**Hand-over note: manual tile cutter for floor and wall tilers**

I spent the day with a distributor whose customers lay large porcelain indoors. They want a floor-standing manual tile cutter: it scores the glaze and snaps the tile by hand, without power or water. Expected volume is 8,000 a year.

**Tiles**
- Up to 1,000 mm long, 600 mm wide and 4 to 18 mm thick. The tile makers fix these sizes.
- Straight cuts, and 45 degrees to either side, with settings that repeat without measuring.
- Repeat strips 100 to 500 mm wide. The wide piece must not tip off the cutter.
- The score may wander no more than 0.5 mm from straight.
- The glaze must not be marked when the tile snaps.

**The user**
- One person works it, kneeling, and must see the score line.
- A scored 10 mm porcelain tile should snap with no more than 100 N at the hand.
- People lean on a stubborn tile. Allow for 500 N at the hand, anywhere along the tile, with no lasting damage.

**Carrying and site**
- One person carries it upstairs: 22 kg at most.
- Packed, it must lie in a van rack 1,400 x 400 mm. Parts may come off for this if no tools are needed.
- It lives in cement dust and porcelain grit, is often wet, and stands on finished floors.

**Money and maker**
- Factory cost should be about 130 euros.
- The maker builds hand tools for the building trades. It has no welding shop, and final assembly has only hand tools and a small press.

**Design reasoning**

**What the tile and the tiler ask**

1. **Loads.** I estimate that a scored 10 mm porcelain tile needs 1.1 kN to snap, still to be tested. The force grows with thickness squared, so 18 mm needs 1.1 x 1.8² = 3.6 kN. At 100 N on the hand, the 10 mm tile asks for a ratio of at least 11. For leaning I size the parts at 583 N, a sixth above the 500 N asked.

**Rails that leave the score in sight**

2. **Two rails, 138 mm apart.** One 42 x 2.5 mm tube would be as strong in bending as two of 30 x 2.5. But it would lie over the score and hide it, and the carriage could roll round it. Between two rails the user sees the line.

3. **Tube, not bar.** Solid 30 mm bars 1,200 mm long weigh 6.7 kg each, against 2.0 kg for 30 x 2.5 tube. They would take the cutter from 20.1 to about 29 kg. With 4 kN at mid-span, each tube sees 2,000 x 1,168 / 4 / 1,372 mm³ = 426 MPa, so it is hardened 42CrMo4, chromed against grit. The price is bow: about 3.8 mm per kN for the rails alone, and an estimated 5.6 with the base. To stay near 130 euros, the carriage runs on four plain PTFE-lined bushes, not ball bushings.

4. **Soft seats.** A bowing rail would prise at a rigid socket. Each end therefore sits in a TPU cup that lets it tilt. An M12 bolt and two M8 hold each support down; with 11.8 kN beside it, the M12 alone would see 11,800 / 84 = 140 MPa.

**One handle, two jobs**

5. **The foot gets its own short lever.** A breaker foot fixed beside the wheel would sit about 65 mm from the pivot. With the hand at 405 mm the ratio is 6.2, so the 10 mm tile would need 177 N. I hang the foot from pins only 20 mm from the main shaft: 405 / 20 = 20, or 54 N before friction. At 583 N this gives 11.8 kN. The radius can hardly shrink: the foot's ear (7.4 mm) and the shaft boss (11.5 mm) leave 1.1 mm.

6. **A ratchet joins foot and handle only for snapping.** While scoring, two springs hold the foot 21.8 mm above the ridge. Raising the handle to 79 degrees drops two pawls into toothed sectors, and the next downstroke drives the foot. Three teeth, 11 degrees apart, matter because the rails bow. On a 10 mm tile the first tooth leaves 8.7 mm of follow-through, the third 14.1 mm. A trigger at the grip frees the pawls.

7. **The stroke ends on the carriage.** The handle head lands on two lugs of the sliders at 17 degrees, with the wheel 1.3 mm above the ridge. The handle tube sees 583 x 309 / 577 mm³ = 312 MPa at its socket's mouth, so it is alloy steel.

**A bed that gives way beside the score**

8. **Ridge and sinking tables.** A ridge 5.6 mm wide bears the tile under the score. The steel tables on both sides sink 3.5 mm, so the tile bends over the ridge. Five springs of about 7 N lift each table, which weighs about 14 N.

9. **Cast base.** A folded pan of 3 mm steel weighs about 9 kg in its deck alone; a 4.4 mm aluminium deck weighs about 4.6 kg before its windows. Without welding, the pan would also need every boss and the ridge bolted on. At 8,000 a year a die pays, and one casting carries them all.

**A fence wider than the van rack**

10. **Square.** Its pivot lies on the score line and in the fence's face, so zero holds at any angle. A sprung plunger finds 0 and both 45 degree seats, and a wing screw clamps it. The fence is 1,070 mm long. Folding arms would add joints and play, so it is one casting that lifts off its pin once the wing screw is out.

11. **Stop and side arms.** A bracket slides on the fence and carries an arm that pegs square or at 45 degrees. A piece 500 mm wide has its centre 250 mm from the score, but the tables end at 167 mm. Two folding arms reach out to 414 mm and stand on the floor.

**Making 8,000 a year**

- Base, supports, sliders, head, foot and square: A380 die castings, with draft, even walls and cored bosses. Only working faces and bores are machined.
- Tables: blanked, pressed and pierced galvanised sheet, with shallow embosses.
- Rails: sawn tube, hardened, ground with lead-ins, chromed.
- Sectors and pawls: blanked from 6 mm plate, teeth and noses milled, hardened.
- Main shaft and stem turned; stop rod sawn from bar; foot and tie pins cold formed.
- Side arms, stop arm, trigger and collar: moulded glass-filled nylon. Cups and foot pads: moulded TPU. Feet and grip: moulded rubber.
- Stop bracket: sawn extrusion. Links and springs: formed wire.
- Bought: 22 mm carbide wheel, PTFE-lined bushes, plunger, knobs, dowels, shims, fasteners.

**Assembly**

1. Push the feet into the base; bolt on the side arms.
2. Set the table springs, tables and nuts; press in the square's pivot.
3. Build the handle with stem, trigger, pawls and links.
4. Pass the main shaft through the head; add shims, sectors, foot, stop rod, return springs and sliders.
5. Press in the bushes, slide in the rails, add cups and supports, and bolt this gantry to the base.
6. Fit the square and side stop. Check the wheel over the ridge and cut a sample.

**Check against the brief**

The model below still lacks several changes, all due before release: a tail leg, stronger castings, more table posts and the smaller ones named below.

- Length 1,000 mm: met. There are 1,044 mm to the rear support at tile height, and the wheel starts at about 1,020 mm. On 18 mm tile it only just reaches the fence.
- Thickness 4 to 18 mm: met for reach. Under 7 mm the wheel runs onto the square's hub as it leaves the finished score. The hub's notch must be lengthened to clear it.
- 45 degrees each way: met, indexed.
- Strips 100 to 500 mm: met, 88 to 635 mm. The stop's clamp screw bears on the fence's soft aluminium, so it needs a soft tip.
- Wide piece held: met by the side arms, though the cutter can tip when a tile is snapped at its tail. It needs a fold-out leg there that stands under the grip; its strength, mass and folded size have to be worked out.
- Score within 0.5 mm: to be tested; I estimate 0.15 mm to each side.
- Glaze unmarked: to be tested; the foot has TPU pads.
- 100 N for 10 mm tile: to be tested; 54 N before friction.
- 18 mm tile at mid-bed: to be tested. 22 mm of follow-through over 5.6 mm per kN gives 3.9 kN against 3.6. That is only 8% to spare on estimated forces and bow, so 18 mm tile must still be snapped at mid-bed. Rails of 30 x 2 tube would bow 4.6 mm per kN, not 3.8, and 22 / 6.4 gives only 3.4 kN.
- 500 N without damage: missed by estimate, and still to be tested. I estimate that near a support the castings pass yield locally, even at 500 N, and the rails are worked hardest just off the fence. At 150 mm from its seat, each rail already sees 5,900 x 150 x 1,018 / 1,168 / 1,372 mm³ = 562 MPa. The castings need more section near the supports and the rails a set yield strength, both worked out for 11.8 kN. A wide piece pressed on after the snap can dent a table between its posts, so the base needs more posts. Windows open much of the deck there, so posts and windows have to be worked out together.
- Score in sight: met for the rails, which leave 108 mm between them. The handle and foot also lie over the line, so the view from a kneel has to be tried.
- Mass 22 kg: open until the leg and castings are worked out. The model has 20.1 kg, which leaves 1.9 kg for the leg, castings and posts.
- Rack 1,400 x 400 mm: met, 1,238 x 338 mm with the square off, arms folded and carriage forward.
- Grit and wet: to be tested. The bushes run dry without wipers, the wheel has no bearing, and the TPU cups may creep. The sliders need wipers and the blackened steel parts a rustproof coat; the cups' creep has to be worked out.
- Finished floors: open. The base has rubber feet, but the side arms stand on bare glass-filled nylon and need soft pads.
- Cost 130 euros: not costed. Die castings, stock-size tube and plain bushes serve it.
- No welding, hand tools and a small press: met.

One nuisance remains: at the rear end of travel a raised handle can bring the wheel against the support and push the carriage forward. The travel must end about 17 mm sooner, which still starts the wheel at about 1,003 mm.

design.py (build123d, millimetres) builds the pieces and their assembly, and ends with product, the parts list, where each made piece names the folder of its shop programs. Its other words: bodies: what moves as one, the first standing still; joins: how the copies of a body hold; joints: a tree, each at 0 in the pose drawn; after: joints that move first; holds_by: the pair that keeps a setting, or hand, or load; flexible: thin and springy; stops: copies that meet at the end of a range; loops: pins that close a linkage; springs: their two ends; order: each copy with the way it comes from, and how far; show: about six seconds of the product at work; comes_out: pulls right out; yearly: how many are made in a year; spec: the ratings, loads, sizes and flows of such a product; turn: leaves its place by turning. Part 1 of 2:

FILE: design.py
"""Manual twin-rail tile cutter with a ratchet breaker, a swivel square and a side stop."""
from functools import cache
from math import acos, cos, degrees, radians, sin, sqrt, tan

from build123d import *

# The square's pivot is at x = 0, the score line at y = 0.

# Base
NOSE_X, TAIL_X, HALF_W, END_R = -154, 1084, 169, 270
BASE_Z, SKIRT_Z, DECK_Z, WALL, SIDE_WALL, BASE_DRAFT = 3, 10, 48, 4.4, 3, 3
RECESS = [(214, HALF_W), (248, 135), (468, 135), (504, HALF_W)]
RIDGE_X, RIDGE_W = (14, 1030), 5.6
CROSS_RIBS = [20, 120, 310, 520, 760, 950]
BEAMS, BEAM_T, BEAM_RAMP = [(16, NOSE_X - 10, TAIL_X + 10), (41, -10, 920)], 4.6, 90  # ribs that carry the breaker's bending: offset, and where their full depth starts and ends
WINDOWS = [(44, 110, 49, 90), (140, 300, 49, 122), (320, 434, 49, 122), (464, 510, 49, 122), (556, 750, 49, 148), (770, 886, 49, 124),
           (320, 510, 21, 36), (530, 750, 21, 36), (770, 886, 21, 36)]  # in the deck under the tables
FEET = [(-70, 135), (540, 140), (980, 140)]
SOCKET_D, SOCKET_Z, SPIGOT_D = 14, 6, 11.4
TICK_STEP, TICK_FROM, TICK_SHORT, TICK_LONG = 5, 118, 20, 30
INDEX_R, INDEX_ANGLE, INDEX_D, SEAT_Z = 149, 111, 5, 41  # the index plunger has reamed seats at zero and at both mitres
DIMPLES = [(-59, -116), (-87, -97), *[(TAIL_X - 58, side * (HALF_W - 20)) for side in (-1, 1)]]
TRACK_R, TRACK_ANGLE, TRACK_W = 86, 96, 6  # the square's hub lies on this track, whose end stops the side stop

# Tables
TABLE_Z, TABLE_T, RIM_H, RIM_R, SINK = 64, 1.2, 8, 4, 3.5
TABLE = [(22, 4), (924, 4), (924, 120), (875, 167), (499, 167), (464, 133), (246, 133), (212, 167), (137, 167), (70, 101), (5, 101), (5, 21)]
STUDS = [(34, 28), (163, 144), (448, 66), (858, 140), (901, 28)]
POST_D, POSTS = 6, [(16, 90), (76, 97), (106, 127), (140, 156), (228, 138), (310, 123), (449, 123), (512, 156), (600, 156), (690, 156), (908, 110),
                    (533, 96), (760, 96), (170, 12), (310, 12), (600, 12), (750, 12)]  # on the deck, under each table
RINGS, EYES = [(101, 74), (812, 74)], [(409, 72), (561, 72)]
BEADS = [[(58, 20), (880, 20)], [(118, 64), (392, 64)], [(466, 64), (544, 64)], [(578, 64), (796, 64)], [(828, 64), (868, 64), (868, 122)]]
EMBOSS, EYE_DEPTH, EYE_D = 0.8, 1.6, 12
TABLE_SPRING = dict(wire=1.0, outer=14, active_coils=4, free_length=21, fitted_length=TABLE_Z - EMBOSS - TABLE_T - DECK_Z)

# Rails and supports; a support's origin lies under its bolts
RAIL_D, RAIL_WALL, RAIL_Y, RAIL_Z, RAIL_PLAY = 30, 2.5, 69, 164, 0.06  # chromed, the rails are 30 f7
SUPPORT_X = (NOSE_X + 24, TAIL_X - 24)
BOLT_Y, LUG_H, APRON_X, APRON_Z, COLUMN_Y = 41, 6, -16, 33, 30
ANCHOR_X, ANCHOR_D, ANCHOR_Z, NUT_Z, NUT_W = 5, 12, 40, 55, 18  # the bolt from below that takes the breaker's pull
MOUTH, SOCKET_R = 29, 22
SOCKET_FLOOR, SOCKET_BORE = -8, 35
CUP_FLOOR, CUP_BAND, CUP_EDGE, CUP_GRIP = 2.5, 12, 1.4, 0.7  # elastic cups seat the rails, so that a bowing rail doesn't prise its supports
RAIL_END, RAIL_LEAD = SOCKET_FLOOR + CUP_FLOOR + 0.5, (0.35, 1.5)  # the rails' ends lead into the bushes
RAIL_L = SUPPORT_X[1] - SUPPORT_X[0] - 2 * RAIL_END
RAIL_SCREW_X, RAIL_SCREW_TILT = 11, 45

# Carriage; its origin is the main shaft
SHAFT_X, SHAFT_Z, SHAFT_D, SHAFT_L, SHAFT_PLAY, SHAFT_CHAMFER = 244, 135, 16, 148, 0.04, 1
SLIDER_X, BUSH_D, BUSH_L = (-30, 70), 34, 20
STOP_R, STOP_D, STOP_L = 23, 10, 131.4
HEAD_Y, WAIST_Y, PLATE_Y, PLATE_T = 21.8, 16, 22, 6
SHIM_D, SHIM_T, END_FLOAT = 22, 0.5, 0.04  # shims, picked at assembly, locate head and sectors between the sliders
HUB_Y, BOSS_Y = PLATE_Y - SHIM_T, PLATE_Y + PLATE_T + SHIM_T + END_FLOAT / 2
CLIP_D, CLIP_T, GROOVE_D, GROOVE_W = 14, 0.9, 7, 0.95  # E-clip DIN 6799 7
PIN_PLAY, PIN_CHAMFER = 0.15, 0.5

# Handle; x runs along the tube from the main shaft
HANDLE_ANGLE, HANDLE_DOWN = 25, 17  # let down, it lies on the sliders' lugs with the wheel 1.3 above the ridge
WING_TIP, WING_Z, WING_COVE, LUG_Y, LUG_DRAFT = 42, -15, 4, 35.5, 1.5
LUG_X, LUG_BOTTOM, LUG_COVE, HAUNCH_X = (61, 69.8), -10, 5, 52
TUBE_D, TUBE_WALL, TUBE_X = 22, 2, (56, 462)
CHEEK_END, WEB_END, GUSSET_Y, GUSSET_T = 62.5, 60, 15.1, 5.4  # the cheeks run on behind the web, to give the pawl pin its edge
HEAD_END, HEAD_PIN_X, BAND_L = 96, 76, 10
GRIP_X, GRIP_D = (342, 471), 33
STEM_X, STEM_D, SHANK_D, STEM_SEAT, STEM_TOP, CLAMP_Z, CLAMP_BOSS = 38, 14, 12, -28, 18, -20, 14.5
WHEEL_Z, WHEEL_D, WHEEL_T, WHEEL_PLAY, AXLE_D = -73, 22, 2, 0.15, 6
COLLAR_PIN_X, TRIGGER_AT, TRIGGER_Y, TRIGGER_T = 321, (334, -16), 18.5, 4
THUMB_AT, THUMB_D, LINK_END, LINK_D = (334, 28), 10, (313, -30), 3

# Ratchet
PAWL_AT, PAWL_EYE, PAWL_PIN_D = (50, 34), (68, 8.5), 10
ROOT_R, TIP_R, TOOTH, LAND, GULLET, ROOT_FILLET, TEETH, NOSE_ANGLE = 36, 41, 11, 2.2, 4.5, 1.6, 3, -17
CRANK_R, CRANK_PIN_D, CRANK_ANGLE, CRANK_TOP = 20, 8, -26, 28  # the pins that carry the breaker foot
TIE_R, TIE_ANGLE, TIE_D, TIE_L, TIE_EYE_R, SECTOR_HUB = 29, 126, 8, 84, 10, 15
SPRING_Z, SPRING_SEAT, WING_X, WING_SEAT = -17, 46, (63.5, 70), 2.5
GUARD_Y, GUARD_L, GUARD_T = 29.9, 7.5, 2.5
PAWL_SPRING = dict(wire=0.5, outer=6, active_coils=10, free_length=28, fitted_length=WING_X[0] + WING_SEAT - SPRING_SEAT)
COIL_R, COIL_WIRE, COILS_WOUND, COIL_PITCH, COIL_Y, COIL_LEG, COIL_PRELOAD = 14, 2.2, 5, 2.5, 37, (25, 19), 88

# Breaker foot; its origin lies between its pins
SOLE_Z, WING_Y, FOOT_T, TIP_T, PAD_T, PAD_PEGS = -55.5, (9, 83), 28, 16, 3, (34, 76)
VEE = 1.5  # the soles slope down to their tips, which land first and bend the tile over the ridge
FORK_Y, FORK_FLOOR, BRIDGE_TOP = (WAIST_Y + 0.3, PLATE_Y - 0.3, PLATE_Y + PLATE_T + 1.3, 35.3), -26, -29.5  # its forks hold the pins on both sides of the sectors

# Square and side stop
FENCE_Y, FENCE_BACK, FENCE_WALL, FENCE_STOCK = (-365, 705), -38, 5, 0.6
PLATE_Z, FENCE_Z, STRIP_Z, STRIP_X, STRIP_FROM = 64.5, 71, 74, -25, 120
HUB_R, HUB_SKIRT, SLOT_R, SLOT_W, SWING = 106, 4, 92, 7, 45
SWING_END = SWING + 0.5  # the slot ends past the mitres, so that the plunger alone sets them
PIVOT_D, PIVOT_L, PIVOT_Z, EYE_Z = 8, 28, 34, 63.4  # the square lifts off its pin for carrying
PLUNGER_D, PLUNGER_THREAD, PLUNGER_TRAVEL, PLUNGER_Z = 10, 17, 5, 65.8
STOP_Y, STOP_Z, BRACKET_L, BRACKET_END, SEAT_H, KNOB_Y, KNOB_TILT = 385, 65, 70, 89, 8, 36, 30  # the stop passes over the tables and the swing arm
STOP_ARM_X, STOP_ARM_W, STOP_ARM_SPAN, STOP_ARM_H, STOP_ARM_SWING = 81, 40, (-47, 179), 20, 45
PEG_R, PEG_D, PEG_L = 28, 5, 3.5  # a peg under the stop arm drops into the bracket, square or at the mitre

# Swing arms
ARM_AT, ARM_ANGLE, ARM_W, ARM_L, ROOT_Z, HUB_Z = (208, 154), 26, 30, 260, (14, 35), 27

PRESS = 0.03  # a hole for a dowel is reamed or ground this much under size
UP, DOWN = (Align.CENTER, Align.CENTER, Align.MIN), (Align.CENTER, Align.CENTER, Align.MAX)
CUT, KEEP = Mode.SUBTRACT, Mode.INTERSECT


def polar(r, angle):
    return r * cos(radians(angle)), r * sin(radians(angle))


def both_sides(points):
    return [(x, side * y) for x, y in points for side in (-1, 1)]


def mirrored(half):
    return half + [(-a, *rest) for a, *rest in reversed(half) if a]


def outline(points, radius=0, mode=Mode.ADD):
    """Adds a polygon to the open sketch; a third number is that corner's own radius."""
    with BuildSketch() as shape:
        Polygon(*[p[:2] for p in points], align=None)
        for p in points:
            if r := p[2] if len(p) > 2 else radius:
                fillet(shape.vertices().sort_by_distance(p[:2])[0], r)
    add(shape.sketch, mode=mode)


def peg(at, along, d, length, taper=0):
    """A round boss, core or pin that narrows from its foot by its draft."""
    tip = d / 2 - length * tan(radians(taper))
    plane = Plane(at, z_dir=along)
    return Solid.make_cone(d / 2, tip, length, plane) if taper else Solid.make_cylinder(d / 2, length, plane)


def hole(at, along, d, depth, **more):
    return dict(at=at, along=along, d=d, depth=depth, **more)


def drilled(blank, holes):
    """The blank with its holes drilled, reamed or tapped right through or to the drill's point."""
    with BuildPart() as piece:
        add(blank)
        for h in holes:
            d = h.get("tap") or h.get("ream") or h["d"]
            with BuildSketch(Plane(h["at"], z_dir=h["along"]).location * Plane.XZ.location):
                step = [(d / 2, h.get("tap_depth", h["depth"] - 0.5)), (h["d"] / 2, h.get("tap_depth", h["depth"] - 0.5))] if d > h["d"] else []
                outline([(0, 0), (d / 2, 0), *step, (h["d"] / 2, h["depth"]), (0, h["depth"] + 0.3 * h["d"])])
            revolve(axis=Axis(h["at"], h["along"]), mode=CUT)
    return piece.part


def tube(outer, inner, length):
    with BuildPart() as piece:
        Cylinder(outer / 2, length, align=UP)
        Hole(inner / 2)
    return piece.part


def wire(d, path):
    with BuildPart() as piece:
        with BuildSketch(Plane(path @ 0, z_dir=path % 0)):
            Circle(d / 2)
        sweep(path=path)
    return piece.part


# ---------------------------------------------------------------- Base and bed

BOLTS = both_sides([(x, BOLT_Y) for x in SUPPORT_X])
ANCHORS = [(SUPPORT_X[0] + ANCHOR_X, 0), (SUPPORT_X[1] - ANCHOR_X, 0)]
SEATS = [polar(INDEX_R, INDEX_ANGLE + angle) for angle in (0, -SWING, SWING)]
BOSSES = [(p, 8, 16, 28) for p in BOLTS] + [(p, 8, 16, ROOT_Z[1]) for p in both_sides([ARM_AT])]  # place, thread, diameter, underside
BASE_HOLES = [hole((*p, DECK_Z), (0, 0, -1), 6.8, DECK_Z - z + 3, tap=m) for p, m, _, z in BOSSES]
BASE_HOLES += [hole((-SLOT_R, 0, PLATE_Z), (0, 0, -1), 5, 24, tap=6)] + [hole((*p, TABLE_Z), (0, 0, -1), 5.5, 24) for p in both_sides(STUDS)]
BASE_HOLES += [hole((*p, DECK_Z), (0, 0, -1), ANCHOR_D + 1.5, DECK_Z - ANCHOR_Z + 2) for p in ANCHORS]
BASE_HOLES += [hole((0, 0, DECK_Z), (0, 0, -1), PIVOT_D - 0.3, DECK_Z - PIVOT_Z + 4, ream=PIVOT_D - PRESS)]
BASE_HOLES += [hole((*p, DECK_Z), (0, 0, -1), INDEX_D - 0.2, DECK_Z - SEAT_Z + 3, ream=INDEX_D) for p in SEATS]


def base_body(inset, top):
    half, r = HALF_W - inset, END_R - inset
    bow = inset + r - sqrt(r * r - half * half)
    side = [(NOSE_X + bow, half), *[(x + way * inset * tan(radians(22.5)), y - inset) for (x, y), way in zip(RECESS, (-1, -1, 1, 1))], (TAIL_X - bow, half)]
    with BuildPart() as body:
        with BuildSketch(Plane.XY.offset(BASE_Z)) as plan:
            with BuildLine():
                Polyline(side)
                ThreePointArc(side[0], (NOSE_X + inset, 0), (side[0][0], -half))
                ThreePointArc(side[-1], (TAIL_X - inset, 0), (side[-1][0], -half))
                Polyline([(x, -y) for x, y in side])
            make_face()
            fillet([v for v in plan.vertices() if v.X < 0], 28 - inset)
            fillet([v for v in plan.vertices() if v.X > 0], 10)
        extrude(amount=top - BASE_Z)
        draft(body.faces().sort_by(Axis.Z)[1:-1], Plane.XY.offset(BASE_Z), BASE_DRAFT)
    return body.part


def base_openings():
    """The windows in the deck, and the gates in the side walls through which the arms swing."""
    with BuildPart() as gates:
        with BuildSketch(Plane.XY.offset(DECK_Z - WALL - 1)):
            for x0, x1, y0, y1 in WINDOWS:
                with Locations(both_sides([((x0 + x1) / 2, (y0 + y1) / 2)])):
                    RectangleRounded(x1 - x0, y1 - y0, 7)
        extrude(amount=WALL + 1, taper=BASE_DRAFT)
        with BuildSketch(Plane.XY.offset(BASE_Z - 1)):
            with Locations(both_sides([(ARM_AT[0] + 6, ARM_AT[1] + 6)])):
                RectangleRounded(90, 48, 4)
        extrude(amount=ROOT_Z[1] + 2 - BASE_Z, taper=BASE_DRAFT)
        add([peg((*p, ROOT_Z[1]), (0, 0, 1), 19, 2, -3) for p in both_sides([ARM_AT])], mode=CUT)
    return gates.part


@cache
def base_casting():
    under = DECK_Z - WALL
    with BuildPart() as room:  # the open underside with its ribs and bosses
        add(base_body(SIDE_WALL + 0.8, under))
        for y, x0, x1 in BEAMS:
            with BuildSketch(Plane.XY.offset(under)), Locations(both_sides([((NOSE_X + TAIL_X) / 2, y)])):
                Rectangle(TAIL_X - NOSE_X, BEAM_T + 1.4)
            beams = extrude(amount=BASE_Z - under, taper=1, mode=Mode.PRIVATE)
            with BuildSketch(Plane.XZ):
                low, far = under - 8, 2 * BEAM_RAMP
                outline([(x0 - far, DECK_Z), (x0 - far, low), (x0 - BEAM_RAMP, low), (x0, BASE_Z), (x1, BASE_Z), (x1 + BEAM_RAMP, low), (x1 + far, low), (x1 + far, DECK_Z)])
            add(beams & extrude(amount=HALF_W, both=True, mode=Mode.PRIVATE), mode=CUT)
        with BuildSketch(Plane.XZ):
            with Locations([(x, 0) for x in CROSS_RIBS]):
                outline(mirrored([(2, under), (1.3, 20)]))
        extrude(amount=HALF_W, both=True, mode=CUT)
        fillet(room.edges().group_by(Axis.Z)[-1], 1.5)
        for p, m, d, z in BOSSES:
            add(peg((*p, under), (0, 0, -1), d + 1, under - z, 2), mode=CUT)
        add([peg((0, 0, under), (0, 0, -1), 18, under - PIVOT_Z, 2), *[peg((*p, under), (0, 0, -1), 11, under - SEAT_Z, 2) for p in SEATS]], mode=CUT)
        add(peg((0, 0, PIVOT_Z), (0, 0, 1), PIVOT_D - 1, DECK_Z - PIVOT_Z - 3, 2.5))
        for p in ANCHORS:
            add(peg((*p, under), (0, 0, -1), 29, under - ANCHOR_Z, 2), mode=CUT)
            add(peg((*p, ANCHOR_Z), (0, 0, 1), ANCHOR_D + 0.6, DECK_Z - ANCHOR_Z - 2, 2.5))
        for p in both_sides(FEET):
            add(peg((*p, under), (0, 0, -1), SOCKET_D + 8, under - SOCKET_Z, 1), mode=CUT)
            add(peg((*p, SOCKET_Z), (0, 0, 1), SOCKET_D, under - SOCKET_Z, 1.6))
        for p, m, d, z in BOSSES:
            add(peg((*p, BASE_Z), (0, 0, 1), d + 2, z - BASE_Z, 2))
            add(peg((*p, z), (0, 0, 1), m - 1.6, DECK_Z - z - 3, 2.5))
        with BuildSketch(Plane.XY.offset(under)):
            with Locations([(x + way * 23, 0) for x, way in zip(SUPPORT_X, (-1, 1))]):
                RectangleRounded(23, 2 * COLUMN_Y + 10, 4)
        extrude(amount=APRON_Z - WALL - 1 - under, taper=3, mode=CUT)
        add([peg((*p, under), (0, 0, 1), 4.6, 12, 3) for p in [(-SLOT_R, 0), *both_sides(STUDS)]])
    with BuildPart() as base:
        add(base_body(0.8, DECK_Z))
        fillet(base.edges().group_by(Axis.Z)[-1], 2.5)
        add(base_body(0, SKIRT_Z))
        with BuildSketch(Plane.XY.offset(DECK_Z)):  # breaking ridge
            with Locations((sum(RIDGE_X) / 2, 0)):
                Rectangle(RIDGE_X[1] - RIDGE_X[0], RIDGE_W + 1.4)
        extrude(amount=TABLE_Z - DECK_Z, taper=2.5)
        with BuildSketch(Plane.XY.offset(DECK_Z)):
            SlotArc(CenterArc((0, 0), TRACK_R, TRACK_ANGLE, 360 - 2 * TRACK_ANGLE, mode=Mode.PRIVATE), TRACK_W)
        extrude(amount=PLATE_Z - DECK_Z, taper=2.5)
        add(peg((-SLOT_R, 0, DECK_Z), (0, 0, 1), 16.4, PLATE_Z - DECK_Z, 2.5))
        for p in both_sides(STUDS):  # spigots that guide studs and springs, and on which the tables bottom
            add(peg((*p, DECK_Z), (0, 0, 1), SPIGOT_D, TABLE_SPRING["fitted_length"] - SINK, 2))
        add([peg((*p, DECK_Z), (0, 0, 1), POST_D, TABLE_Z - TABLE_T - SINK - DECK_Z, 3) for p in both_sides(POSTS)])  # posts that bear the sunk tables when the tile snaps
        with BuildSketch(Plane.XY.offset(APRON_Z - 0.5)):  # notches for the supports' aprons
            with Locations([(x + way * 23, 0) for x, way in zip(SUPPORT_X, (-1, 1))]):
                Rectangle(15, 2 * COLUMN_Y - 1)
        extrude(amount=DECK_Z - APRON_Z + 1, taper=-3, mode=CUT)
        with BuildSketch(Plane.XY.offset(DECK_Z)):  # angle scale, read at the fence's back
            for angle in range(-SWING, SWING + 1, TICK_STEP):
                length = TICK_SHORT if angle % 15 else TICK_LONG
                with Locations([Rot(0, 0, angle) * Pos(FENCE_BACK, side * (TICK_FROM + length / 2)) for side in (-1, 1)]):
                    Rectangle(1.2, length)
        extrude(amount=-0.6, mode=CUT)
        for p in DIMPLES:
            add(peg((*p, DECK_Z), (0, 0, -1), 6.6, 2, 6), mode=CUT)
        add(room.part, mode=CUT)
        add(base_openings(), mode=CUT)
    return base.part


def make_base():
    return drilled(base_casting(), BASE_HOLES)


def make_foot():
    with BuildPart() as foot:
        with BuildSketch(Plane.XZ):
            bore, neck = SOCKET_D / 2 - 3.5, SOCKET_D / 2
            barb = [(neck + 0.1, SOCKET_Z + 7), (neck + 0.3, SOCKET_Z + 7.5), (neck - 0.6, SOCKET_Z + 12)]
            outline([(bore, 0), (10, 0, 1.5), (10.5, SOCKET_Z), (neck + 0.2, SOCKET_Z), *barb, (0, SOCKET_Z + 12), (0, SOCKET_Z + 8), (bore - 0.3, SOCKET_Z + 8)])
        revolve()
    return foot.part


@cache
def table_form(under):
    """What lies inside the table's upper face (under = 0) or its lower face (under = TABLE_T)."""
    top = TABLE_Z - under
    with BuildPart() as form:
        with BuildSketch(Plane.XY.offset(TABLE_Z - RIM_H)):
            outline(TABLE, 10)
            if under:
                offset(amount=-under)
        extrude(amount=RIM_H - under)
        fillet(form.edges().group_by(Axis.Z)[-1], RIM_R - under)
        for points, d, depth in ((STUDS + RINGS, 19, EMBOSS), (EYES, 23, EYE_DEPTH)):
            for p in points:
                add(peg((*p, top), (0, 0, -1), d, depth, 65), mode=CUT)
        for line in BEADS:
            with BuildSketch(Plane.XY.offset(top)):
                with BuildLine():
                    FilletPolyline(line, radius=12) if len(line) > 2 else Line(line)
                    offset(amount=3)
                make_face()
            extrude(amount=-EMBOSS, taper=65, mode=CUT)
    return form.part


TABLE_HOLES = [(p, 5) for p in STUDS] + [(p, EYE_D) for p in EYES + [ARM_AT]]


def make_table(side=1):
    with BuildPart() as table:
        add(table_form(0))
        add(table_form(TABLE_T), mode=CUT)
        for p, d in TABLE_HOLES:
            add(peg((*p, TABLE_Z), (0, 0, -1), d, RIM_H), mode=CUT)
    return table.part if side > 0 else mirror(table.part, Plane.XZ)


def make_spring(size):
    return tube(size["outer"], size["outer"] - 2 * size["wire"], size["fitted_length"])


ARM_PARTING, ARM_FOOT = ROOT_Z[1] - 2, ARM_L - 31


def arm_shape(wall):
    """The swing arm's beam (wall = 0) or the room under it."""
    half = ARM_W / 2 - wall
    with BuildPart() as shape:
        with BuildSketch(Plane.XY.offset(10 if wall else ARM_PARTING)):
            with Locations(((ARM_L - ARM_W / 2) / 2, 0)):
                SlotOverall(ARM_L + half - wall, 2 * half)
        extrude(amount=TABLE_Z - (10 + wall if wall else ARM_PARTING), both=not wall, taper=0.6 if wall else 1.2)
        fillet(shape.edges().group_by(Axis.Z)[-1], 5.5 - wall)
        with BuildSketch(Plane.XZ):
            underside = [(-20, 10), (ARM_L + 5, 10)] if wall else [(-20, ROOT_Z[0]), (76, ROOT_Z[0]), (125, 24), (224, ARM_PARTING - 1), (ARM_L + 5, ARM_PARTING - 1)]
            outline(underside + [(ARM_L + 5, TABLE_Z + 3), (82 + wall * 1.4, TABLE_Z + 3), (50 + wall / 2, ROOT_Z[1] - wall, 6 + wall), (-20, ROOT_Z[1] - wall)])
        extrude(amount=ARM_W, both=True, mode=KEEP)
    return shape.part


def arm_windows(side):
    with BuildPart() as windows:
        with BuildSketch(Plane.XZ.offset(side * 9)):
            outline([(103, 47), (219, 47), (219, 56), (103, 56)], 2.5)
            outline([(108, 27), (149, 35), (149, 41), (108, 37)], 2)
        extrude(amount=side * 60, taper=-1)
    return windows.part

@cache
def make_swing_arm():
    with BuildPart() as room:
        add(arm_shape(3.5))
        add(peg((0, 0, ROOT_Z[1]), (0, 0, -1), 16, ROOT_Z[1] - HUB_Z, 1), mode=CUT)
        with BuildSketch(Plane.XZ):
            with Locations((40, 0), (92, 0)):
                outline(mirrored([(1.6, TABLE_Z), (0.9, -2)]))
        extrude(amount=ARM_W, both=True, mode=CUT)
        with BuildSketch(Plane.YZ.offset(40)):
            outline(mirrored([(1.7, TABLE_Z), (1, -2)]))
        extrude(amount=ARM_L, mode=CUT)
        split(bisect_by=Plane((ARM_FOOT + 0.1, 0, ARM_PARTING), z_dir=(-1, 0, -0.01)))
    with BuildPart() as arm:
        add(arm_shape(0))
        add(room.part, mode=CUT)
        for inset, top, taper, mode in ((0.1, ARM_PARTING, 2, Mode.ADD), (4.2, TABLE_Z - 3, -0.6, CUT)):  # hollow foot
            with BuildSketch(Plane.XY.offset(top)):
                half = ARM_W / 2 - inset
                outline([(ARM_FOOT + inset, -half, 7 - inset), (ARM_L - inset, -half), (ARM_L - inset, half), (ARM_FOOT + inset, half, 7 - inset)], half - 0.2)
            extrude(amount=-top, taper=taper, mode=mode)
        add(peg((0, 0, HUB_Z), (0, 0, 1), 8.3, 10), mode=CUT)
        add([arm_windows(1), arm_windows(-1)], mode=CUT)
    return arm.part


# ---------------------------------------------------------------- Rails and supports

def rail_profile():
    r, (drop, lead) = (RAIL_D - RAIL_PLAY) / 2, RAIL_LEAD
    return [(r - drop, 0), (r, lead), (r, RAIL_L - lead), (r - drop, RAIL_L)]


def make_rail():
    with BuildPart() as rail:
        with BuildSketch(Plane.XZ):
            outline([(RAIL_D / 2 - RAIL_WALL, 0), *rail_profile(), (RAIL_D / 2 - RAIL_WALL, RAIL_L)])
        revolve()
    return rail.part


def make_rail_cup():  # its band grips the socket, and its tapered ends leave the rail room to bow
    bore, band, end = (RAIL_D - CUP_GRIP) / 2, SOCKET_BORE / 2 + 0.1, MOUTH - 0.5
    with BuildPart() as cup:
        with BuildSketch(Plane.XZ):
            outline([(0, SOCKET_FLOOR), (bore + CUP_EDGE, SOCKET_FLOOR, 1), (band - 0.06, RAIL_SCREW_X - CUP_BAND / 2), (band, RAIL_SCREW_X), (band - 0.06, RAIL_SCREW_X + CUP_BAND / 2),
                     (bore + CUP_EDGE, end), (bore, end), (bore, SOCKET_FLOOR + CUP_FLOOR, 0.8), (0, SOCKET_FLOOR + CUP_FLOOR)])
        revolve()
    return cup.part


def rail_screw(side):
    """On the rail's axis, with z pointing out along the set screw."""
    return Pos(RAIL_SCREW_X, side * RAIL_Y, RAIL_Z) * Rot(-side * RAIL_SCREW_TILT, 0, 0)


SUPPORT_HOLES = [hole((0, s * BOLT_Y, DECK_Z - 2), (0, 0, 1), 9, LUG_H + 4) for s in (-1, 1)] + [hole((ANCHOR_X, 0, DECK_Z - 2), (0, 0, 1), ANCHOR_D + 1, NUT_Z - DECK_Z + 4)]
SUPPORT_HOLES += [hole(tuple((rail_screw(s) * Pos(0, 0, 26)).position), tuple(-Plane(rail_screw(s)).z_dir), 6.8, 16, tap=8) for s in (-1, 1)]


def socket(side, r):
    with BuildPart() as cup:
        with BuildSketch(Plane.XY.offset(RAIL_Z)), Locations((0, side * RAIL_Y)):
            outline([(-14, 0), (-14, r - 2, 5), (0, r), (MOUTH, r - 0.8, 1.5), (MOUTH, 0)])
        revolve(axis=Axis((0, side * RAIL_Y, RAIL_Z), (1, 0, 0)))
    return cup.part


def under_foot():
    """The room behind the apron; it leaves stock under the foot."""
    with BuildPart() as room:
        with BuildSketch(Plane.XZ):
            outline([(APRON_X, 0), (20, 0), (20, DECK_Z - 0.3), (APRON_X, DECK_Z - 1)])
        extrude(amount=BOLT_Y + 14, both=True)
    return room.part


@cache
def support_casting():
    """Parted at x = 0; its foot and sockets carry stock."""
    low = DECK_Z - 2
    with BuildPart() as support:
        with BuildSketch(Plane.YZ):
            with BuildLine():
                Line((0, low), (COLUMN_Y, low))
                outer = ThreePointArc((COLUMN_Y, low), (36, 104), (RAIL_Y + 8, RAIL_Z - 13))
                Line(outer @ 1, (RAIL_Y - 11, RAIL_Z + 11))
                ThreePointArc((RAIL_Y - 11, RAIL_Z + 11), (30, 150), (0, 143))
                mirror(about=Plane.YZ)
            make_face()
        extrude(amount=26, both=True, taper=1.5)
        with BuildSketch(Plane.XZ):  # the column leans toward the tile
            outline([(-20, low), (16, low), (16, 95, 80), (22.5, 140), (22.5, 190), (-8, 190), (-8, 135, 100), (-20, 70, 60)])
        extrude(amount=100, both=True, mode=KEEP)
        chamfer([e for e in support.edges() if e.center().X < -7 and DECK_Z < e.center().Z < RAIL_Z - 10 and abs(e.center().Y) > 20], 4)
        with BuildSketch(Plane.YZ):  # lugs
            outline(mirrored([(BOLT_Y + 10, low), (BOLT_Y + 10, DECK_Z + LUG_H + 0.2)]))
        lugs = extrude(amount=12, both=True, taper=1.5, mode=Mode.PRIVATE)
        with BuildSketch(Plane.XY):
            SlotOverall(2 * BOLT_Y + 19, 21, rotation=90)
        add(lugs & extrude(amount=RAIL_Z, mode=Mode.PRIVATE))
        with BuildSketch(Plane.YZ.offset(APRON_X)):  # apron
            outline(mirrored([(COLUMN_Y - 1.5, APRON_Z), (COLUMN_Y - 1.5, DECK_Z + 2)]))
        extrude(amount=-4, taper=1.5)
        add(under_foot(), mode=CUT)
        for side in (-1, 1):
            with BuildSketch(Plane(rail_screw(side))):  # shield round the set screw
                outline([(-20, -9), (-RAIL_SCREW_X, -14, 0), (14, -12), (14, 12), (-RAIL_SCREW_X, 14, 0), (-20, 9)], 5)
            shield = extrude(amount=SOCKET_R + 4, taper=5, mode=Mode.PRIVATE)
            with BuildSketch(Plane(Pos(0, side * RAIL_Y, RAIL_Z) * Rot(side * 12, 0, 0))):  # crest along the socket's top
                outline([(-20, -4.5), (0, -6.5), (MOUTH - 3, -5), (MOUTH - 3, 5), (0, 6.5), (-20, 4.5)])
            crest = extrude(amount=SOCKET_R + 4, taper=5, mode=Mode.PRIVATE)
            add([socket(side, SOCKET_R), *[rib & socket(side, SOCKET_R + 1.8) for rib in (shield, crest)]])
            add(peg((MOUTH, side * RAIL_Y, RAIL_Z), (-1, 0, 0), SOCKET_BORE - 0.6, MOUTH - SOCKET_FLOOR - 0.4, 1.6), mode=CUT)
        with BuildSketch(Plane.YZ.offset(26)):  # pockets between the ribs
            outline([(15.2, 52, 1), (25, 52), (24, 80), (29, 102), (19, 106.5), (14.2, 87), (15.2, 80)], 2)
            outline([(19.3, 111), (31, 106.5), (42.5, 126.5), (60, 143.5), (52.5, 150), (33.5, 129.7), (20.3, 119.2)], 1.8)
            outline([(2, 124), (20.5, 124), (28.5, 133.3), (50, 153.5), (47, 158.5), (29, 144.5), (2, 137.5)], 1.4)
            mirror(about=Plane.YZ)
            outline(mirrored([(NUT_W / 2 + 1.2, NUT_Z - 1.5, 0.5), (NUT_W / 2 + 1.2, 83)]), 1.5)
        pockets = extrude(amount=-42, taper=1.6, mode=Mode.PRIVATE)
        with BuildSketch(Plane.XZ):
            outline([(-15, 50), (30, 50), (30, 190), (-3, 190), (-3, 135), (-15, 70)])
        add(pockets & extrude(amount=100, both=True, mode=Mode.PRIVATE), mode=CUT)
        with BuildSketch(Plane.XZ):  # seat for the anchor's nut, with the least draft
            outline([(-16, NUT_Z - 3), (16, NUT_Z - 3), (16, NUT_Z - 0.25), (-16, NUT_Z + 0.15)])
        extrude(amount=NUT_W / 2 + 2, both=True)
        with BuildSketch(Plane.YZ):  # window
            outline(mirrored([(5.5, 86), (15, 118)]), 3)
        extrude(amount=26, both=True, taper=-2, mode=CUT)
    return support.part


def make_support():
    with BuildPart() as support:
        add(support_casting())
        with Locations((APRON_X, 0, DECK_Z)):
            Box(60, 120, 10, align=(Align.MIN, Align.CENTER, Align.MAX), mode=CUT)
        add([peg((SOCKET_FLOOR, s * RAIL_Y, RAIL_Z), (1, 0, 0), SOCKET_BORE, MOUTH - SOCKET_FLOOR) for s in (-1, 1)], mode=CUT)
    return drilled(support.part, SUPPORT_HOLES)


# ---------------------------------------------------------------- Carriage

RISE, SLIDER_MID = RAIL_Z - SHAFT_Z, sum(SLIDER_X) / 2
SHAFT_SCREW_X, SHAFT_SCREW = 19, Plane(Rot(0, 115, 0))  # tilted down, so that drill and key pass under the lug


def land(y):
    """The height, across the handle, at which the head's wings meet the sliders' lugs."""
    return WING_Z + (y - LUG_Y) * tan(radians(LUG_DRAFT))


def slider_window(side):
    with BuildPart() as window:
        with BuildSketch(Plane((-2, side * 10, RISE + 2), x_dir=(1, 0, 0), z_dir=(0, side, 0))):
            RegularPolygon(6.5, 6)
        extrude(amount=20, taper=-10)
    return window.part


def under_lug(side):
    """The room under the lug, which slopes up to the sleeve."""
    with BuildPart() as room:
        with BuildSketch(Plane.XZ), Locations((sum(LUG_X) / 2, 2)):
            Rectangle(40, 32, align=(Align.CENTER, Align.MAX))
        extrude(amount=side * 22, taper=30)
    return room.part


def slider_cores():
    """Each has a lead-in for its bush."""
    return [peg((x, 0, RISE), (way, 0, 0), BUSH_D - 0.5, SLIDER_X[1] - SLIDER_MID, 1.35) + peg((x, 0, RISE), (way, 0, 0), BUSH_D + 1, 2.5, 20) for x, way in zip(SLIDER_X, (1, -1))]


@cache
def slider_casting(side):
    """Parted at y = 0, the plane of its rail; side is the way that it faces outward."""
    inward, outward = (0, -side, 0), (0, side, 0)
    with BuildPart() as slider:
        for x, flat in ((SLIDER_X[0], 19.5), (SLIDER_MID, 22.5), (SLIDER_X[1], 19.5)):
            with BuildSketch(Plane.YZ.offset(x)) as section:
                with Locations((0, RISE)):
                    RegularPolygon(flat, 6, major_radius=False, rotation=30)
                fillet(section.vertices(), 15)
        loft()
        for x, flat, half in ((6, 23.3, 7), (38, 23.3, 7), (68, 19.4, 4)):  # raised panel behind the shield
            with BuildSketch(Plane.YZ.offset(x)):
                outline([(side * y, RISE + side * z) for y, z in ((17.5, -half - 4), (flat, -half), (flat, half), (17.5, half + 4))])
        loft()
        with BuildSketch(Plane((0, 0, 0), x_dir=(1, 0, 0), z_dir=(0, -1, 0)).offset(-side * 14)):  # shield round the window
            outline([(-15, 14), (11, 14), (19, 30), (9, 46), (-13, 46), (-23, 30)], 9)
        extrude(amount=-side * 10, taper=25)
        add([peg((0, 0, 0), inward, 24, RAIL_Y - BOSS_Y, 1), peg((0, 0, 0), outward, 24, 13, 8)])
        add([peg((-STOP_R, 0, 0), inward, STOP_D + 7.6, 16, 2), peg((-STOP_R, 0, 0), outward, STOP_D + 7.6, 4, 8)])
        add(peg((0, 0, 0), SHAFT_SCREW.z_dir, 9.5, SHAFT_SCREW_X))
        add(peg((0, 0, -12.8), inward, 6, RAIL_Y - COIL_Y - COIL_L + 0.3, 1))  # keeps the return spring in its place
        with BuildSketch(Plane.XZ):  # the handle's stop: a lug whose web runs out into the sleeve
            outline([(LUG_X[0], 11, 25), (LUG_X[0], LUG_BOTTOM), (LUG_X[1], LUG_BOTTOM), (LUG_X[1], RISE + 8), (HAUNCH_X, RISE + 8), (HAUNCH_X, RISE - 2)], 1.5)
        lug = extrude(amount=side * (RAIL_Y - LUG_Y), taper=LUG_DRAFT, mode=Mode.PRIVATE)
        with BuildSketch(Rot(0, -HANDLE_DOWN, 0) * Plane.YZ.location):
            tip, root = LUG_Y - 1, WING_TIP + LUG_COVE - 1
            outline([(side * (y - RAIL_Y), *rest) for y, *rest in ((tip, -40), (tip, land(tip)), (root, land(root), LUG_COVE), (RAIL_Y - BUSH_D / 2 - 2.5, 16), (RAIL_Y + 1, 16), (RAIL_Y + 1, -40))])
        add((lug & extrude(amount=2 * LUG_X[1], mode=Mode.PRIVATE)) - under_lug(side))
        with BuildSketch(Plane.XZ):  # keel
            outline([(-STOP_R - 6, -7), (-12, -16), (10, -16), (SHAFT_SCREW_X, 0), (SHAFT_SCREW_X, 14), (-STOP_R - 6, 14)], 3)
        extrude(amount=3.4, both=True, taper=3)
        add(peg((0, -side * (RAIL_Y - BOSS_Y), 0), outward, SHAFT_D - 0.6, RAIL_Y - BOSS_Y + 6, 1.5), mode=CUT)
        add(peg((-STOP_R, -side * 16, 0), outward, STOP_D + 1.2, 13, 2), mode=CUT)
        add(peg((0, side * 13, 0), inward, 6, 4, 6), mode=CUT)
        add(slider_cores() + [slider_window(side)], mode=CUT)
    return slider.part


def slider_holes(side):
    return [hole((0, -side * (RAIL_Y - BOSS_Y), 0), (0, side, 0), SHAFT_D, SHAFT_L / 2 - BOSS_Y + 1), hole(tuple(SHAFT_SCREW.z_dir * SHAFT_SCREW_X), tuple(-SHAFT_SCREW.z_dir), 4.2, 15, tap=5)]


def make_slider(side):
    with BuildPart() as slider:
        add(slider_casting(side))
        add(peg((SLIDER_X[0], 0, RISE), (1, 0, 0), BUSH_D, SLIDER_X[1] - SLIDER_X[0]), mode=CUT)
    return drilled(slider.part, slider_holes(side))


def make_rod(d, length):
    with BuildPart() as rod:
        Cylinder(d / 2, length)
    return rod.part


def make_main_shaft():
    with BuildPart() as shaft:
        Cylinder((SHAFT_D - SHAFT_PLAY) / 2, SHAFT_L)
        chamfer(shaft.edges().filter_by(GeomType.CIRCLE), SHAFT_CHAMFER)
    return shaft.part


def make_stop_rod():
    return make_rod(STOP_D, STOP_L)


def make_grooved_pin(d, length, grooves):
    with BuildPart() as pin:
        Cylinder(d / 2, length, align=UP)
        chamfer(pin.edges().filter_by(GeomType.CIRCLE), PIN_CHAMFER)
        add([Pos(0, 0, z) * tube(d + 1, GROOVE_D, GROOVE_W) for z in grooves], mode=CUT)
    return pin.part


CLIP_Y = PLATE_Y + PLATE_T + 0.2
FOOT_PIN = (CRANK_PIN_D, FORK_Y[3] - FORK_Y[0], [CLIP_Y - FORK_Y[0]])  # its clip lies in the foot's fork, beside the sector
TIE_PIN = (TIE_D, TIE_L, [TIE_L / 2 - CLIP_Y - GROOVE_W, TIE_L / 2 + CLIP_Y])  # its ends take the return springs


def make_foot_pin():
    return make_grooved_pin(*FOOT_PIN)


def make_tie_pin():
    return make_grooved_pin(*TIE_PIN)


TOOTH_FACES = [HANDLE_ANGLE + NOSE_ANGLE - CRANK_ANGLE + k * TOOTH for k in range(TEETH)]  # the pawls lie in the first tooth; in each the foot stays below the wheel
SECTOR_HOLES = [((0, 0), SHAFT_D), ((CRANK_R, 0), CRANK_PIN_D + PIN_PLAY), (polar(TIE_R, TIE_ANGLE), TIE_D + PIN_PLAY)]


def sector_outline():
    """Its hollow shoulder meets the stop rod when the foot is up."""
    shoulder = 180 - CRANK_TOP + 0.7
    with BuildSketch() as sector:
        with BuildLine():
            teeth = Polyline([polar(ROOT_R - 3, TOOTH_FACES[0] - TOOTH + 1)] + [polar(r, a + da) for a in TOOTH_FACES for r, da in ((TIP_R, -LAND), (TIP_R, 0), (ROOT_R, 0), (ROOT_R, GULLET))])
            back = ThreePointArc(teeth @ 1, (0, ROOT_R), polar(ROOT_R, shoulder - 3))
            hub = ThreePointArc(polar(SECTOR_HUB, shoulder - 3), (-SECTOR_HUB, 0), polar(SECTOR_HUB, -80))
            Line(back @ 1, hub @ 0)
            Polyline(hub @ 1, (CRANK_R + 11, -10), teeth @ 0)
        make_face()
        with Locations(polar(TIE_R, TIE_ANGLE)):  # eye round the tie pin
            Circle(TIE_EYE_R)
        for angle, r in ((TIE_ANGLE - 13, 30), (TIE_ANGLE + 13, 4)):
            fillet(sector.vertices().sort_by_distance(polar(ROOT_R, angle))[0], r)
        with Locations(polar(STOP_R, shoulder)):
            Circle(STOP_D / 2 + 0.3, mode=CUT)
        roots = [(polar(ROOT_R, a), ROOT_FILLET) for a in TOOTH_FACES + [a + GULLET for a in TOOTH_FACES[:-1]]]
        for p, r in [*roots, ((CRANK_R + 11, -10), 10), (polar(ROOT_R, shoulder - 3), 3), (polar(SECTOR_HUB, shoulder - 3), 1.5)]:
            fillet(sector.vertices().sort_by_distance(p)[0], r)
    return sector.sketch


def make_sector():
    with BuildPart() as sector:
        with BuildSketch():
            add(sector_outline())
            for p, d in SECTOR_HOLES:
                with Locations(p):
                    Circle(d / 2, mode=CUT)
        extrude(amount=PLATE_T)
    return sector.part


PAWL_HOLES = [(PAWL_AT, PAWL_PIN_D + PIN_PLAY), (PAWL_EYE, LINK_D + 0.2)]


def pawl_outline():
    x, z = PAWL_AT
    with BuildSketch() as pawl:
        outline([(x - 11, z + 11, 10.9), (x - 11, z - 8, 10), (43.5, 12, 20), (*polar(TIP_R + 1.2, NOSE_ANGLE + TOOTH - LAND), 3), (*polar(ROOT_R + 0.03, NOSE_ANGLE + GULLET - 0.2), ROOT_FILLET), (*polar(ROOT_R + 0.03, NOSE_ANGLE + 0.03), ROOT_FILLET),
                 (*polar(TIP_R + 2, NOSE_ANGLE + 0.03), ROOT_FILLET), (38, SPRING_Z - 8, 3), (SPRING_SEAT + 3, SPRING_Z - 8, 2), (SPRING_SEAT + 3, SPRING_Z - 3.5, 1), (SPRING_SEAT, SPRING_Z - 3.5, 0.5), (SPRING_SEAT, SPRING_Z + 3.5, 0.5),
                 (SPRING_SEAT + 5.5, SPRING_Z + 3.5, 1), (55, PAWL_EYE[1] - 6.5, 5), (PAWL_EYE[0] + 10, PAWL_EYE[1] - 6.5, 6), (x + 11, z - 8, 12), (x + 11, z + 11, 10.9)])
    return pawl.sketch


def make_pawl():
    with BuildPart() as pawl:
        with BuildSketch():
            add(pawl_outline())
            for p, d in PAWL_HOLES:
                with Locations(p):
                    Circle(d / 2, mode=CUT)
        extrude(amount=PLATE_T)
    return pawl.part


COIL_FROM = CRANK_ANGLE + TIE_ANGLE + degrees(acos((COIL_R + (TIE_D + COIL_WIRE) / 2) / TIE_R))
COIL_TURN = COILS_WOUND * 360 + 180 - degrees(acos((COIL_R + (STOP_D + COIL_WIRE) / 2) / STOP_R)) - COIL_FROM
COIL_L = COIL_PITCH * COIL_TURN / 360


def coil_path():
    """One leg turns the sectors up by their tie pin, the other bears on the stop rod; the pair balances the half-raised handle."""
    with BuildLine() as path:
        coil = Helix(COIL_PITCH, COIL_L, COIL_R)
        Line(coil @ 0 - (0, COIL_LEG[0]), coil @ 0)
        Line(coil @ 1, coil @ 1 + polar(COIL_LEG[1], COIL_TURN + 90))
    return path.wire()


def coil_end(end, side):
    x, y, z = coil_path() @ end
    return x, y, -side * z


def make_return_spring(side):  # wound right and left hand
    spring = wire(COIL_WIRE, coil_path())
    return spring if side < 0 else mirror(spring, Plane.XY)


def sole(y):
    return SOLE_Z + (WING_Y[1] - y) * tan(radians(VEE))


def foot_half_t(y):
    """The wings narrow from the forks to their tips."""
    return (FOOT_T - (FOOT_T - TIP_T) * max(y - FORK_Y[3], 0) / (WING_Y[1] - FORK_Y[3])) / 2


PADS = [Pos(0, 0, sole(0)) * Rot(0, 0, turn) * Rot(-VEE, 0, 0) for turn in (180, 0)]
FOOT_HOLES = [hole((0, -40, 0), (0, 1, 0), CRANK_PIN_D + PIN_PLAY, 80)] + [hole(tuple((pad * Pos(0, y, -1)).position), tuple(Plane(pad).z_dir), 4, 5.5) for y in PAD_PEGS for pad in PADS]


@cache
def foot_casting():
    (a, b, c, d), tip = FORK_Y, WING_Y[1]
    with BuildPart() as foot:
        with BuildSketch(Plane.YZ):
            outline(mirrored([(0, sole(0)), (tip, SOLE_Z, 1.5), (tip, SOLE_Z + 7, 3), (70, SOLE_Z + 11.5, 20),
                              (d, -19, 6), (d, 10), (c, 10), (c, FORK_FLOOR, 3), (b, FORK_FLOOR, 3), (b, 10), (a, 10), (a, BRIDGE_TOP, 6)]))
        extrude(amount=FOOT_T / 2, both=True, taper=1.5)
        with BuildSketch(Plane.XZ):  # the ears are necked to pass the main shaft's bosses
            outline(mirrored([(FOOT_T / 2, SOLE_Z - 1), (FOOT_T / 2, -26.5, 3), (5.3, -19.5, 6), (5.3, -6, 6), (7.4, -2.5, 4), (7.4, 7.4, 7.3)]))
        extrude(amount=tip + 1, both=True, mode=KEEP)
        for way in (-1, 1):
            with BuildSketch(Plane.YZ.offset(way * FOOT_T / 2)):
                outline([(36, sole(36) + 6), (72, sole(72) + 4.2, 1.3), (72, sole(72) + 7, 1.3), (64, sole(64) + 9, 6), (36, -25)], 1.6)
                outline([(19, sole(19) + 6), (32.5, sole(32.5) + 6), (32.5, -31), (19, -32.5)], 1.6)
                outline([(1.7, sole(0) + 6), (15.5, sole(15.5) + 6), (15.5, -34.8), (1.7, BRIDGE_TOP - 6)], 1.6)
                mirror(about=Plane.YZ)
            pockets = extrude(amount=-way * (FOOT_T / 2 - 2), taper=2, mode=Mode.PRIVATE)
            add([p.fillet(0.8, p.edges().group_by(Axis.X)[0 if way > 0 else -1]) for p in pockets.solids()], mode=CUT)
        with BuildSketch():
            outline(mirrored([(foot_half_t(abs(y)), y) for y in (-tip - 1, -d, d, tip + 1)]))
        extrude(amount=-SOLE_Z + 1, both=True, mode=KEEP)
    return foot.part


def make_breaker_foot():
    return drilled(foot_casting(), FOOT_HOLES)


def make_protector():
    """A sole with a rim round its sides and tip."""
    with BuildPart() as pad:
        with BuildSketch(Plane.XY.offset(2)):
            outline(mirrored([(foot_half_t(y) + 1.8, y) for y in (WING_Y[0], FORK_Y[3], WING_Y[1] + 2)]), 2)
        extrude(amount=-2 - PAD_T, taper=2)
        with BuildSketch():
            outline(mirrored([(foot_half_t(y) + 0.1, y) for y in (0, FORK_Y[3], WING_Y[1] + 0.2)]))
        extrude(amount=2, mode=CUT)
        for y in PAD_PEGS:  # barbed pegs
            add([peg((0, y, 0), (0, 0, 1), 4.4, 2.5), peg((0, y, 2.5), (0, 0, 1), 4.7, 1.8, 16)])
    return pad.part


# ---------------------------------------------------------------- Handle

HEAD_HOLES = [hole((0, -HUB_Y, 0), (0, 1, 0), SHAFT_D - 0.3, 2 * HUB_Y + 3, ream=SHAFT_D), hole((PAWL_AT[0], -HEAD_Y, PAWL_AT[1]), (0, 1, 0), PAWL_PIN_D + PIN_PLAY, 2 * HEAD_Y + 2),
              hole((HEAD_END, 0, 0), (-1, 0, 0), TUBE_D + 0.2, HEAD_END - TUBE_X[0]), hole((HEAD_PIN_X, 0, 19), (0, 0, -1), 4, 40),
              hole((STEM_X, 0, STEM_SEAT), (0, 0, 1), SHANK_D - 0.3, STEM_TOP - STEM_SEAT + 2, ream=SHANK_D), hole((STEM_X - CLAMP_BOSS - 1, 0, CLAMP_Z), (1, 0, 0), 4.2, CLAMP_BOSS, tap=5)]
HEAD_HOLES += [hole((WING_X[0], s * (PLATE_Y + PLATE_T / 2 + 0.2), SPRING_Z), (1, 0, 0), 6.5, WING_SEAT) for s in (-1, 1)]

def head_cores():
    socket_core = peg((HEAD_END, 0, 0), (-1, 0, 0), TUBE_D - 0.4, HEAD_END - TUBE_X[0], 1.2) + peg((TUBE_X[0], 0, 0), (-1, 0, 0), TUBE_D - 5, 4, 3)
    return [peg((0, s * (HUB_Y + 1), 0), (0, -s, 0), SHAFT_D - 0.6, HUB_Y + 1, 2) for s in (-1, 1)] + [socket_core]


@cache
def head_casting():
    """Two cheeks and a web, waisted for the foot's forks; parted at z = 0, through the main shaft and the tube."""
    x, z = PAWL_AT
    with BuildPart() as head:
        with BuildSketch():
            inner = GUSSET_Y - GUSSET_T / 2
            cheek = [(WEB_END, inner), (CHEEK_END + 1, inner), (CHEEK_END + 1, HEAD_Y), (35, HEAD_Y), (31, WAIST_Y, 4), (-15, WAIST_Y)]
            outline(cheek + [(u, -v, *r) for u, v, *r in reversed(cheek)])
        extrude(amount=z + 14, both=True, taper=1.2)
        with BuildSketch(Plane.XZ):
            outline([(-14.5, 1), (-14.5, -1), (-13, -14.5, 10), (WEB_END - 0.6, -20, 5), (WEB_END, 0), (CHEEK_END, 0), (CHEEK_END - 0.8, z + 12.5, 10), (x - 10, z + 12.5, 9.5), (27, 19, 24), (-13, 14.5, 7)])
        extrude(amount=HEAD_Y + 1, both=True, mode=KEEP)
        with BuildSketch(Plane.YZ):  # scoop between the ears
            outline(mirrored([(13.5, 26, 9), (14.3, z + 15)]))
        extrude(amount=70, mode=CUT)
        for way in (-1, 1):
            with BuildSketch(Plane.XY.offset(way * 2)):
                outline([(-9, -9), (29.2, -9), (29.2, 9), (-9, 9)], 1.1)
                outline([(35, -15), (55, -15), (54, -10), (54, 10), (55, 15), (35, 15)], 1.5)  # its rear corners core out the roots of the ears
            pockets = extrude(amount=way * 48, taper=-1.5, mode=Mode.PRIVATE)
            add([p.fillet(1, p.faces().sort_by(Axis.Z)[0 if way > 0 else -1].edges()) for p in pockets.solids()], mode=CUT)
        add([peg((0, 1 - WAIST_Y, 0), (0, 1, 0), 26, 2 * WAIST_Y - 2), peg((0, -HUB_Y, 0), (0, 1, 0), 23, 2 * HUB_Y)])
        add([peg((STEM_X, 0, 0), (0, 0, -1), 22, -STEM_SEAT, 1.5), peg((STEM_X, 0, 0), (0, 0, 1), 22, STEM_TOP - 4, 3)])
        with BuildSketch():  # rib that takes the stem's screw
            with Locations((STEM_X - CLAMP_BOSS / 2, 0)):
                RectangleRounded(CLAMP_BOSS, 10, 2)
        extrude(amount=STEM_SEAT + 2, taper=1)
        add([peg((TUBE_X[0], 0, 0), (1, 0, 0), TUBE_D + 11, HEAD_END - TUBE_X[0]), peg((HEAD_END, 0, 0), (-1, 0, 0), TUBE_D + 15, BAND_L)])
        add(peg((HEAD_END - BAND_L, 0, 0), (-1, 0, 0), TUBE_D + 15, 3, 45))  # the band at the socket's mouth slopes into it, for draft
        with BuildSketch():  # gussets tie the socket to the cheeks
            with Locations(both_sides([(72, GUSSET_Y)])):
                RectangleRounded(32, GUSSET_T, 2)
        gussets = extrude(amount=z + 2, both=True, taper=1.2, mode=Mode.PRIVATE)
        with BuildSketch(Plane.XZ):
            outline([(56, -20), (65, -20), (65, -2), (88, -2), (88, 5), (68, 18, 30), (59, z + 1), (56, z + 1)])
        add(gussets & extrude(amount=HEAD_Y, both=True, mode=Mode.PRIVATE))
        with BuildSketch():  # wings that seat the pawl springs and land on the sliders' lugs
            with Locations((sum(WING_X) / 2, 0)):
                Rectangle(WING_X[1] - WING_X[0], 2 * WING_TIP)
            with Locations(both_sides([(WING_X[0], GUARD_Y)])):  # guards keep the springs on the pawls
                Rectangle(GUARD_L, GUARD_T, align=(Align.MAX, Align.CENTER))
        wings = extrude(amount=5.5 - SPRING_Z, both=True, taper=1.2, mode=Mode.PRIVATE)
        with BuildSketch(Plane.YZ):
            tip, root = WING_TIP + 1, LUG_Y - WING_COVE
            outline(mirrored([(GUSSET_Y, 6), (PLATE_Y + 1, 0), (tip, 0), (tip, land(tip)), (root, land(root), WING_COVE), (root - 0.6, SPRING_Z - 6)]))
        add(wings & extrude(amount=HEAD_END, mode=Mode.PRIVATE))
        add([peg((STEM_X, 0, 0), (0, 0, way), SHANK_D - 2.1, 30, -1.7) for way in (-1, 1)] + head_cores(), mode=CUT)
    return head.part


def make_head():
    return drilled(head_casting(), HEAD_HOLES)


TUBE_HOLES = [hole((HEAD_PIN_X, 0, TUBE_D / 2), (0, 0, -1), 4, TUBE_D + 2), hole((COLLAR_PIN_X, -TUBE_D / 2, 0), (0, 1, 0), 4, TUBE_D + 2)]


def make_handle_tube():
    return drilled(Pos(TUBE_X[0], 0, 0) * Rot(0, 90, 0) * tube(TUBE_D, TUBE_D - 2 * TUBE_WALL, TUBE_X[1] - TUBE_X[0]), TUBE_HOLES)


def make_grip():
    (x0, x1), r, bore = GRIP_X, GRIP_D / 2, TUBE_D / 2 - 0.5
    with BuildPart() as grip:
        with BuildSketch():
            outline([(x0, bore), (x0, r, 1), (x1 - 17, r), (x1 - 16, r + 1.2, 1), (x1 - 8, r + 1.2, 8), (x1, 9, 16), (x1, 0), (TUBE_X[1] + 1, 0), (TUBE_X[1] + 1, bore)])
        revolve(axis=Axis.X)
    return grip.part


STEM_END, FORK_Z, FLAT_DEPTH, FLAT_L = WHEEL_Z - 6, WHEEL_Z + WHEEL_D / 2 + 1.5, 1, 13


def make_stem():
    with BuildPart() as stem:
        with BuildSketch(Plane.XZ):
            shank = SHANK_D / 2 - 0.03
            outline([(0, STEM_END), (STEM_D / 2 - 2, STEM_END), (STEM_D / 2, STEM_END + 2), (STEM_D / 2, STEM_SEAT), (shank, STEM_SEAT), (shank, STEM_TOP - 1), (shank - 1, STEM_TOP), (0, STEM_TOP)])
        revolve()
        with Locations((0, 0, FORK_Z)):
            Box(STEM_D + 2, WHEEL_T + WHEEL_PLAY, WHEEL_D, align=DOWN, mode=CUT)
        with BuildSketch(Plane.XZ):  # the clamp screw's flat
            with Locations((FLAT_DEPTH - SHANK_D / 2 - 3, CLAMP_Z + 1)):
                SlotOverall(FLAT_L, 6, rotation=90)
            with Locations((0, WHEEL_Z)):
                Circle((AXLE_D - PRESS) / 2)
        extrude(amount=STEM_D, both=True, mode=CUT)
    return stem.part


def make_wheel():  # carbide scoring wheel 22 x 6 x 2, ground to a vee; it runs on its axle without a bearing
    with BuildPart() as wheel:
        with BuildSketch(Plane.XZ):
            bore, r, t = AXLE_D / 2 + 0.03, WHEEL_D / 2, WHEEL_T / 2
            outline([(bore, -t), (r - 1, -t), (r, 0), (r - 1, t), (bore, t)])
        revolve()
    return wheel.part


COLLAR_HOLES = [hole((COLLAR_PIN_X, -16, 0), (0, 1, 0), 4, 34), hole((TRIGGER_AT[0], -TRIGGER_Y, TRIGGER_AT[1]), (0, 1, 0), 5, 2 * TRIGGER_Y + 2)]


def collar_cores():
    return [peg((TRIGGER_AT[0], s * TRIGGER_Y, TRIGGER_AT[1]), (0, -s, 0), 4.4, TRIGGER_Y, 1) for s in (-1, 1)]
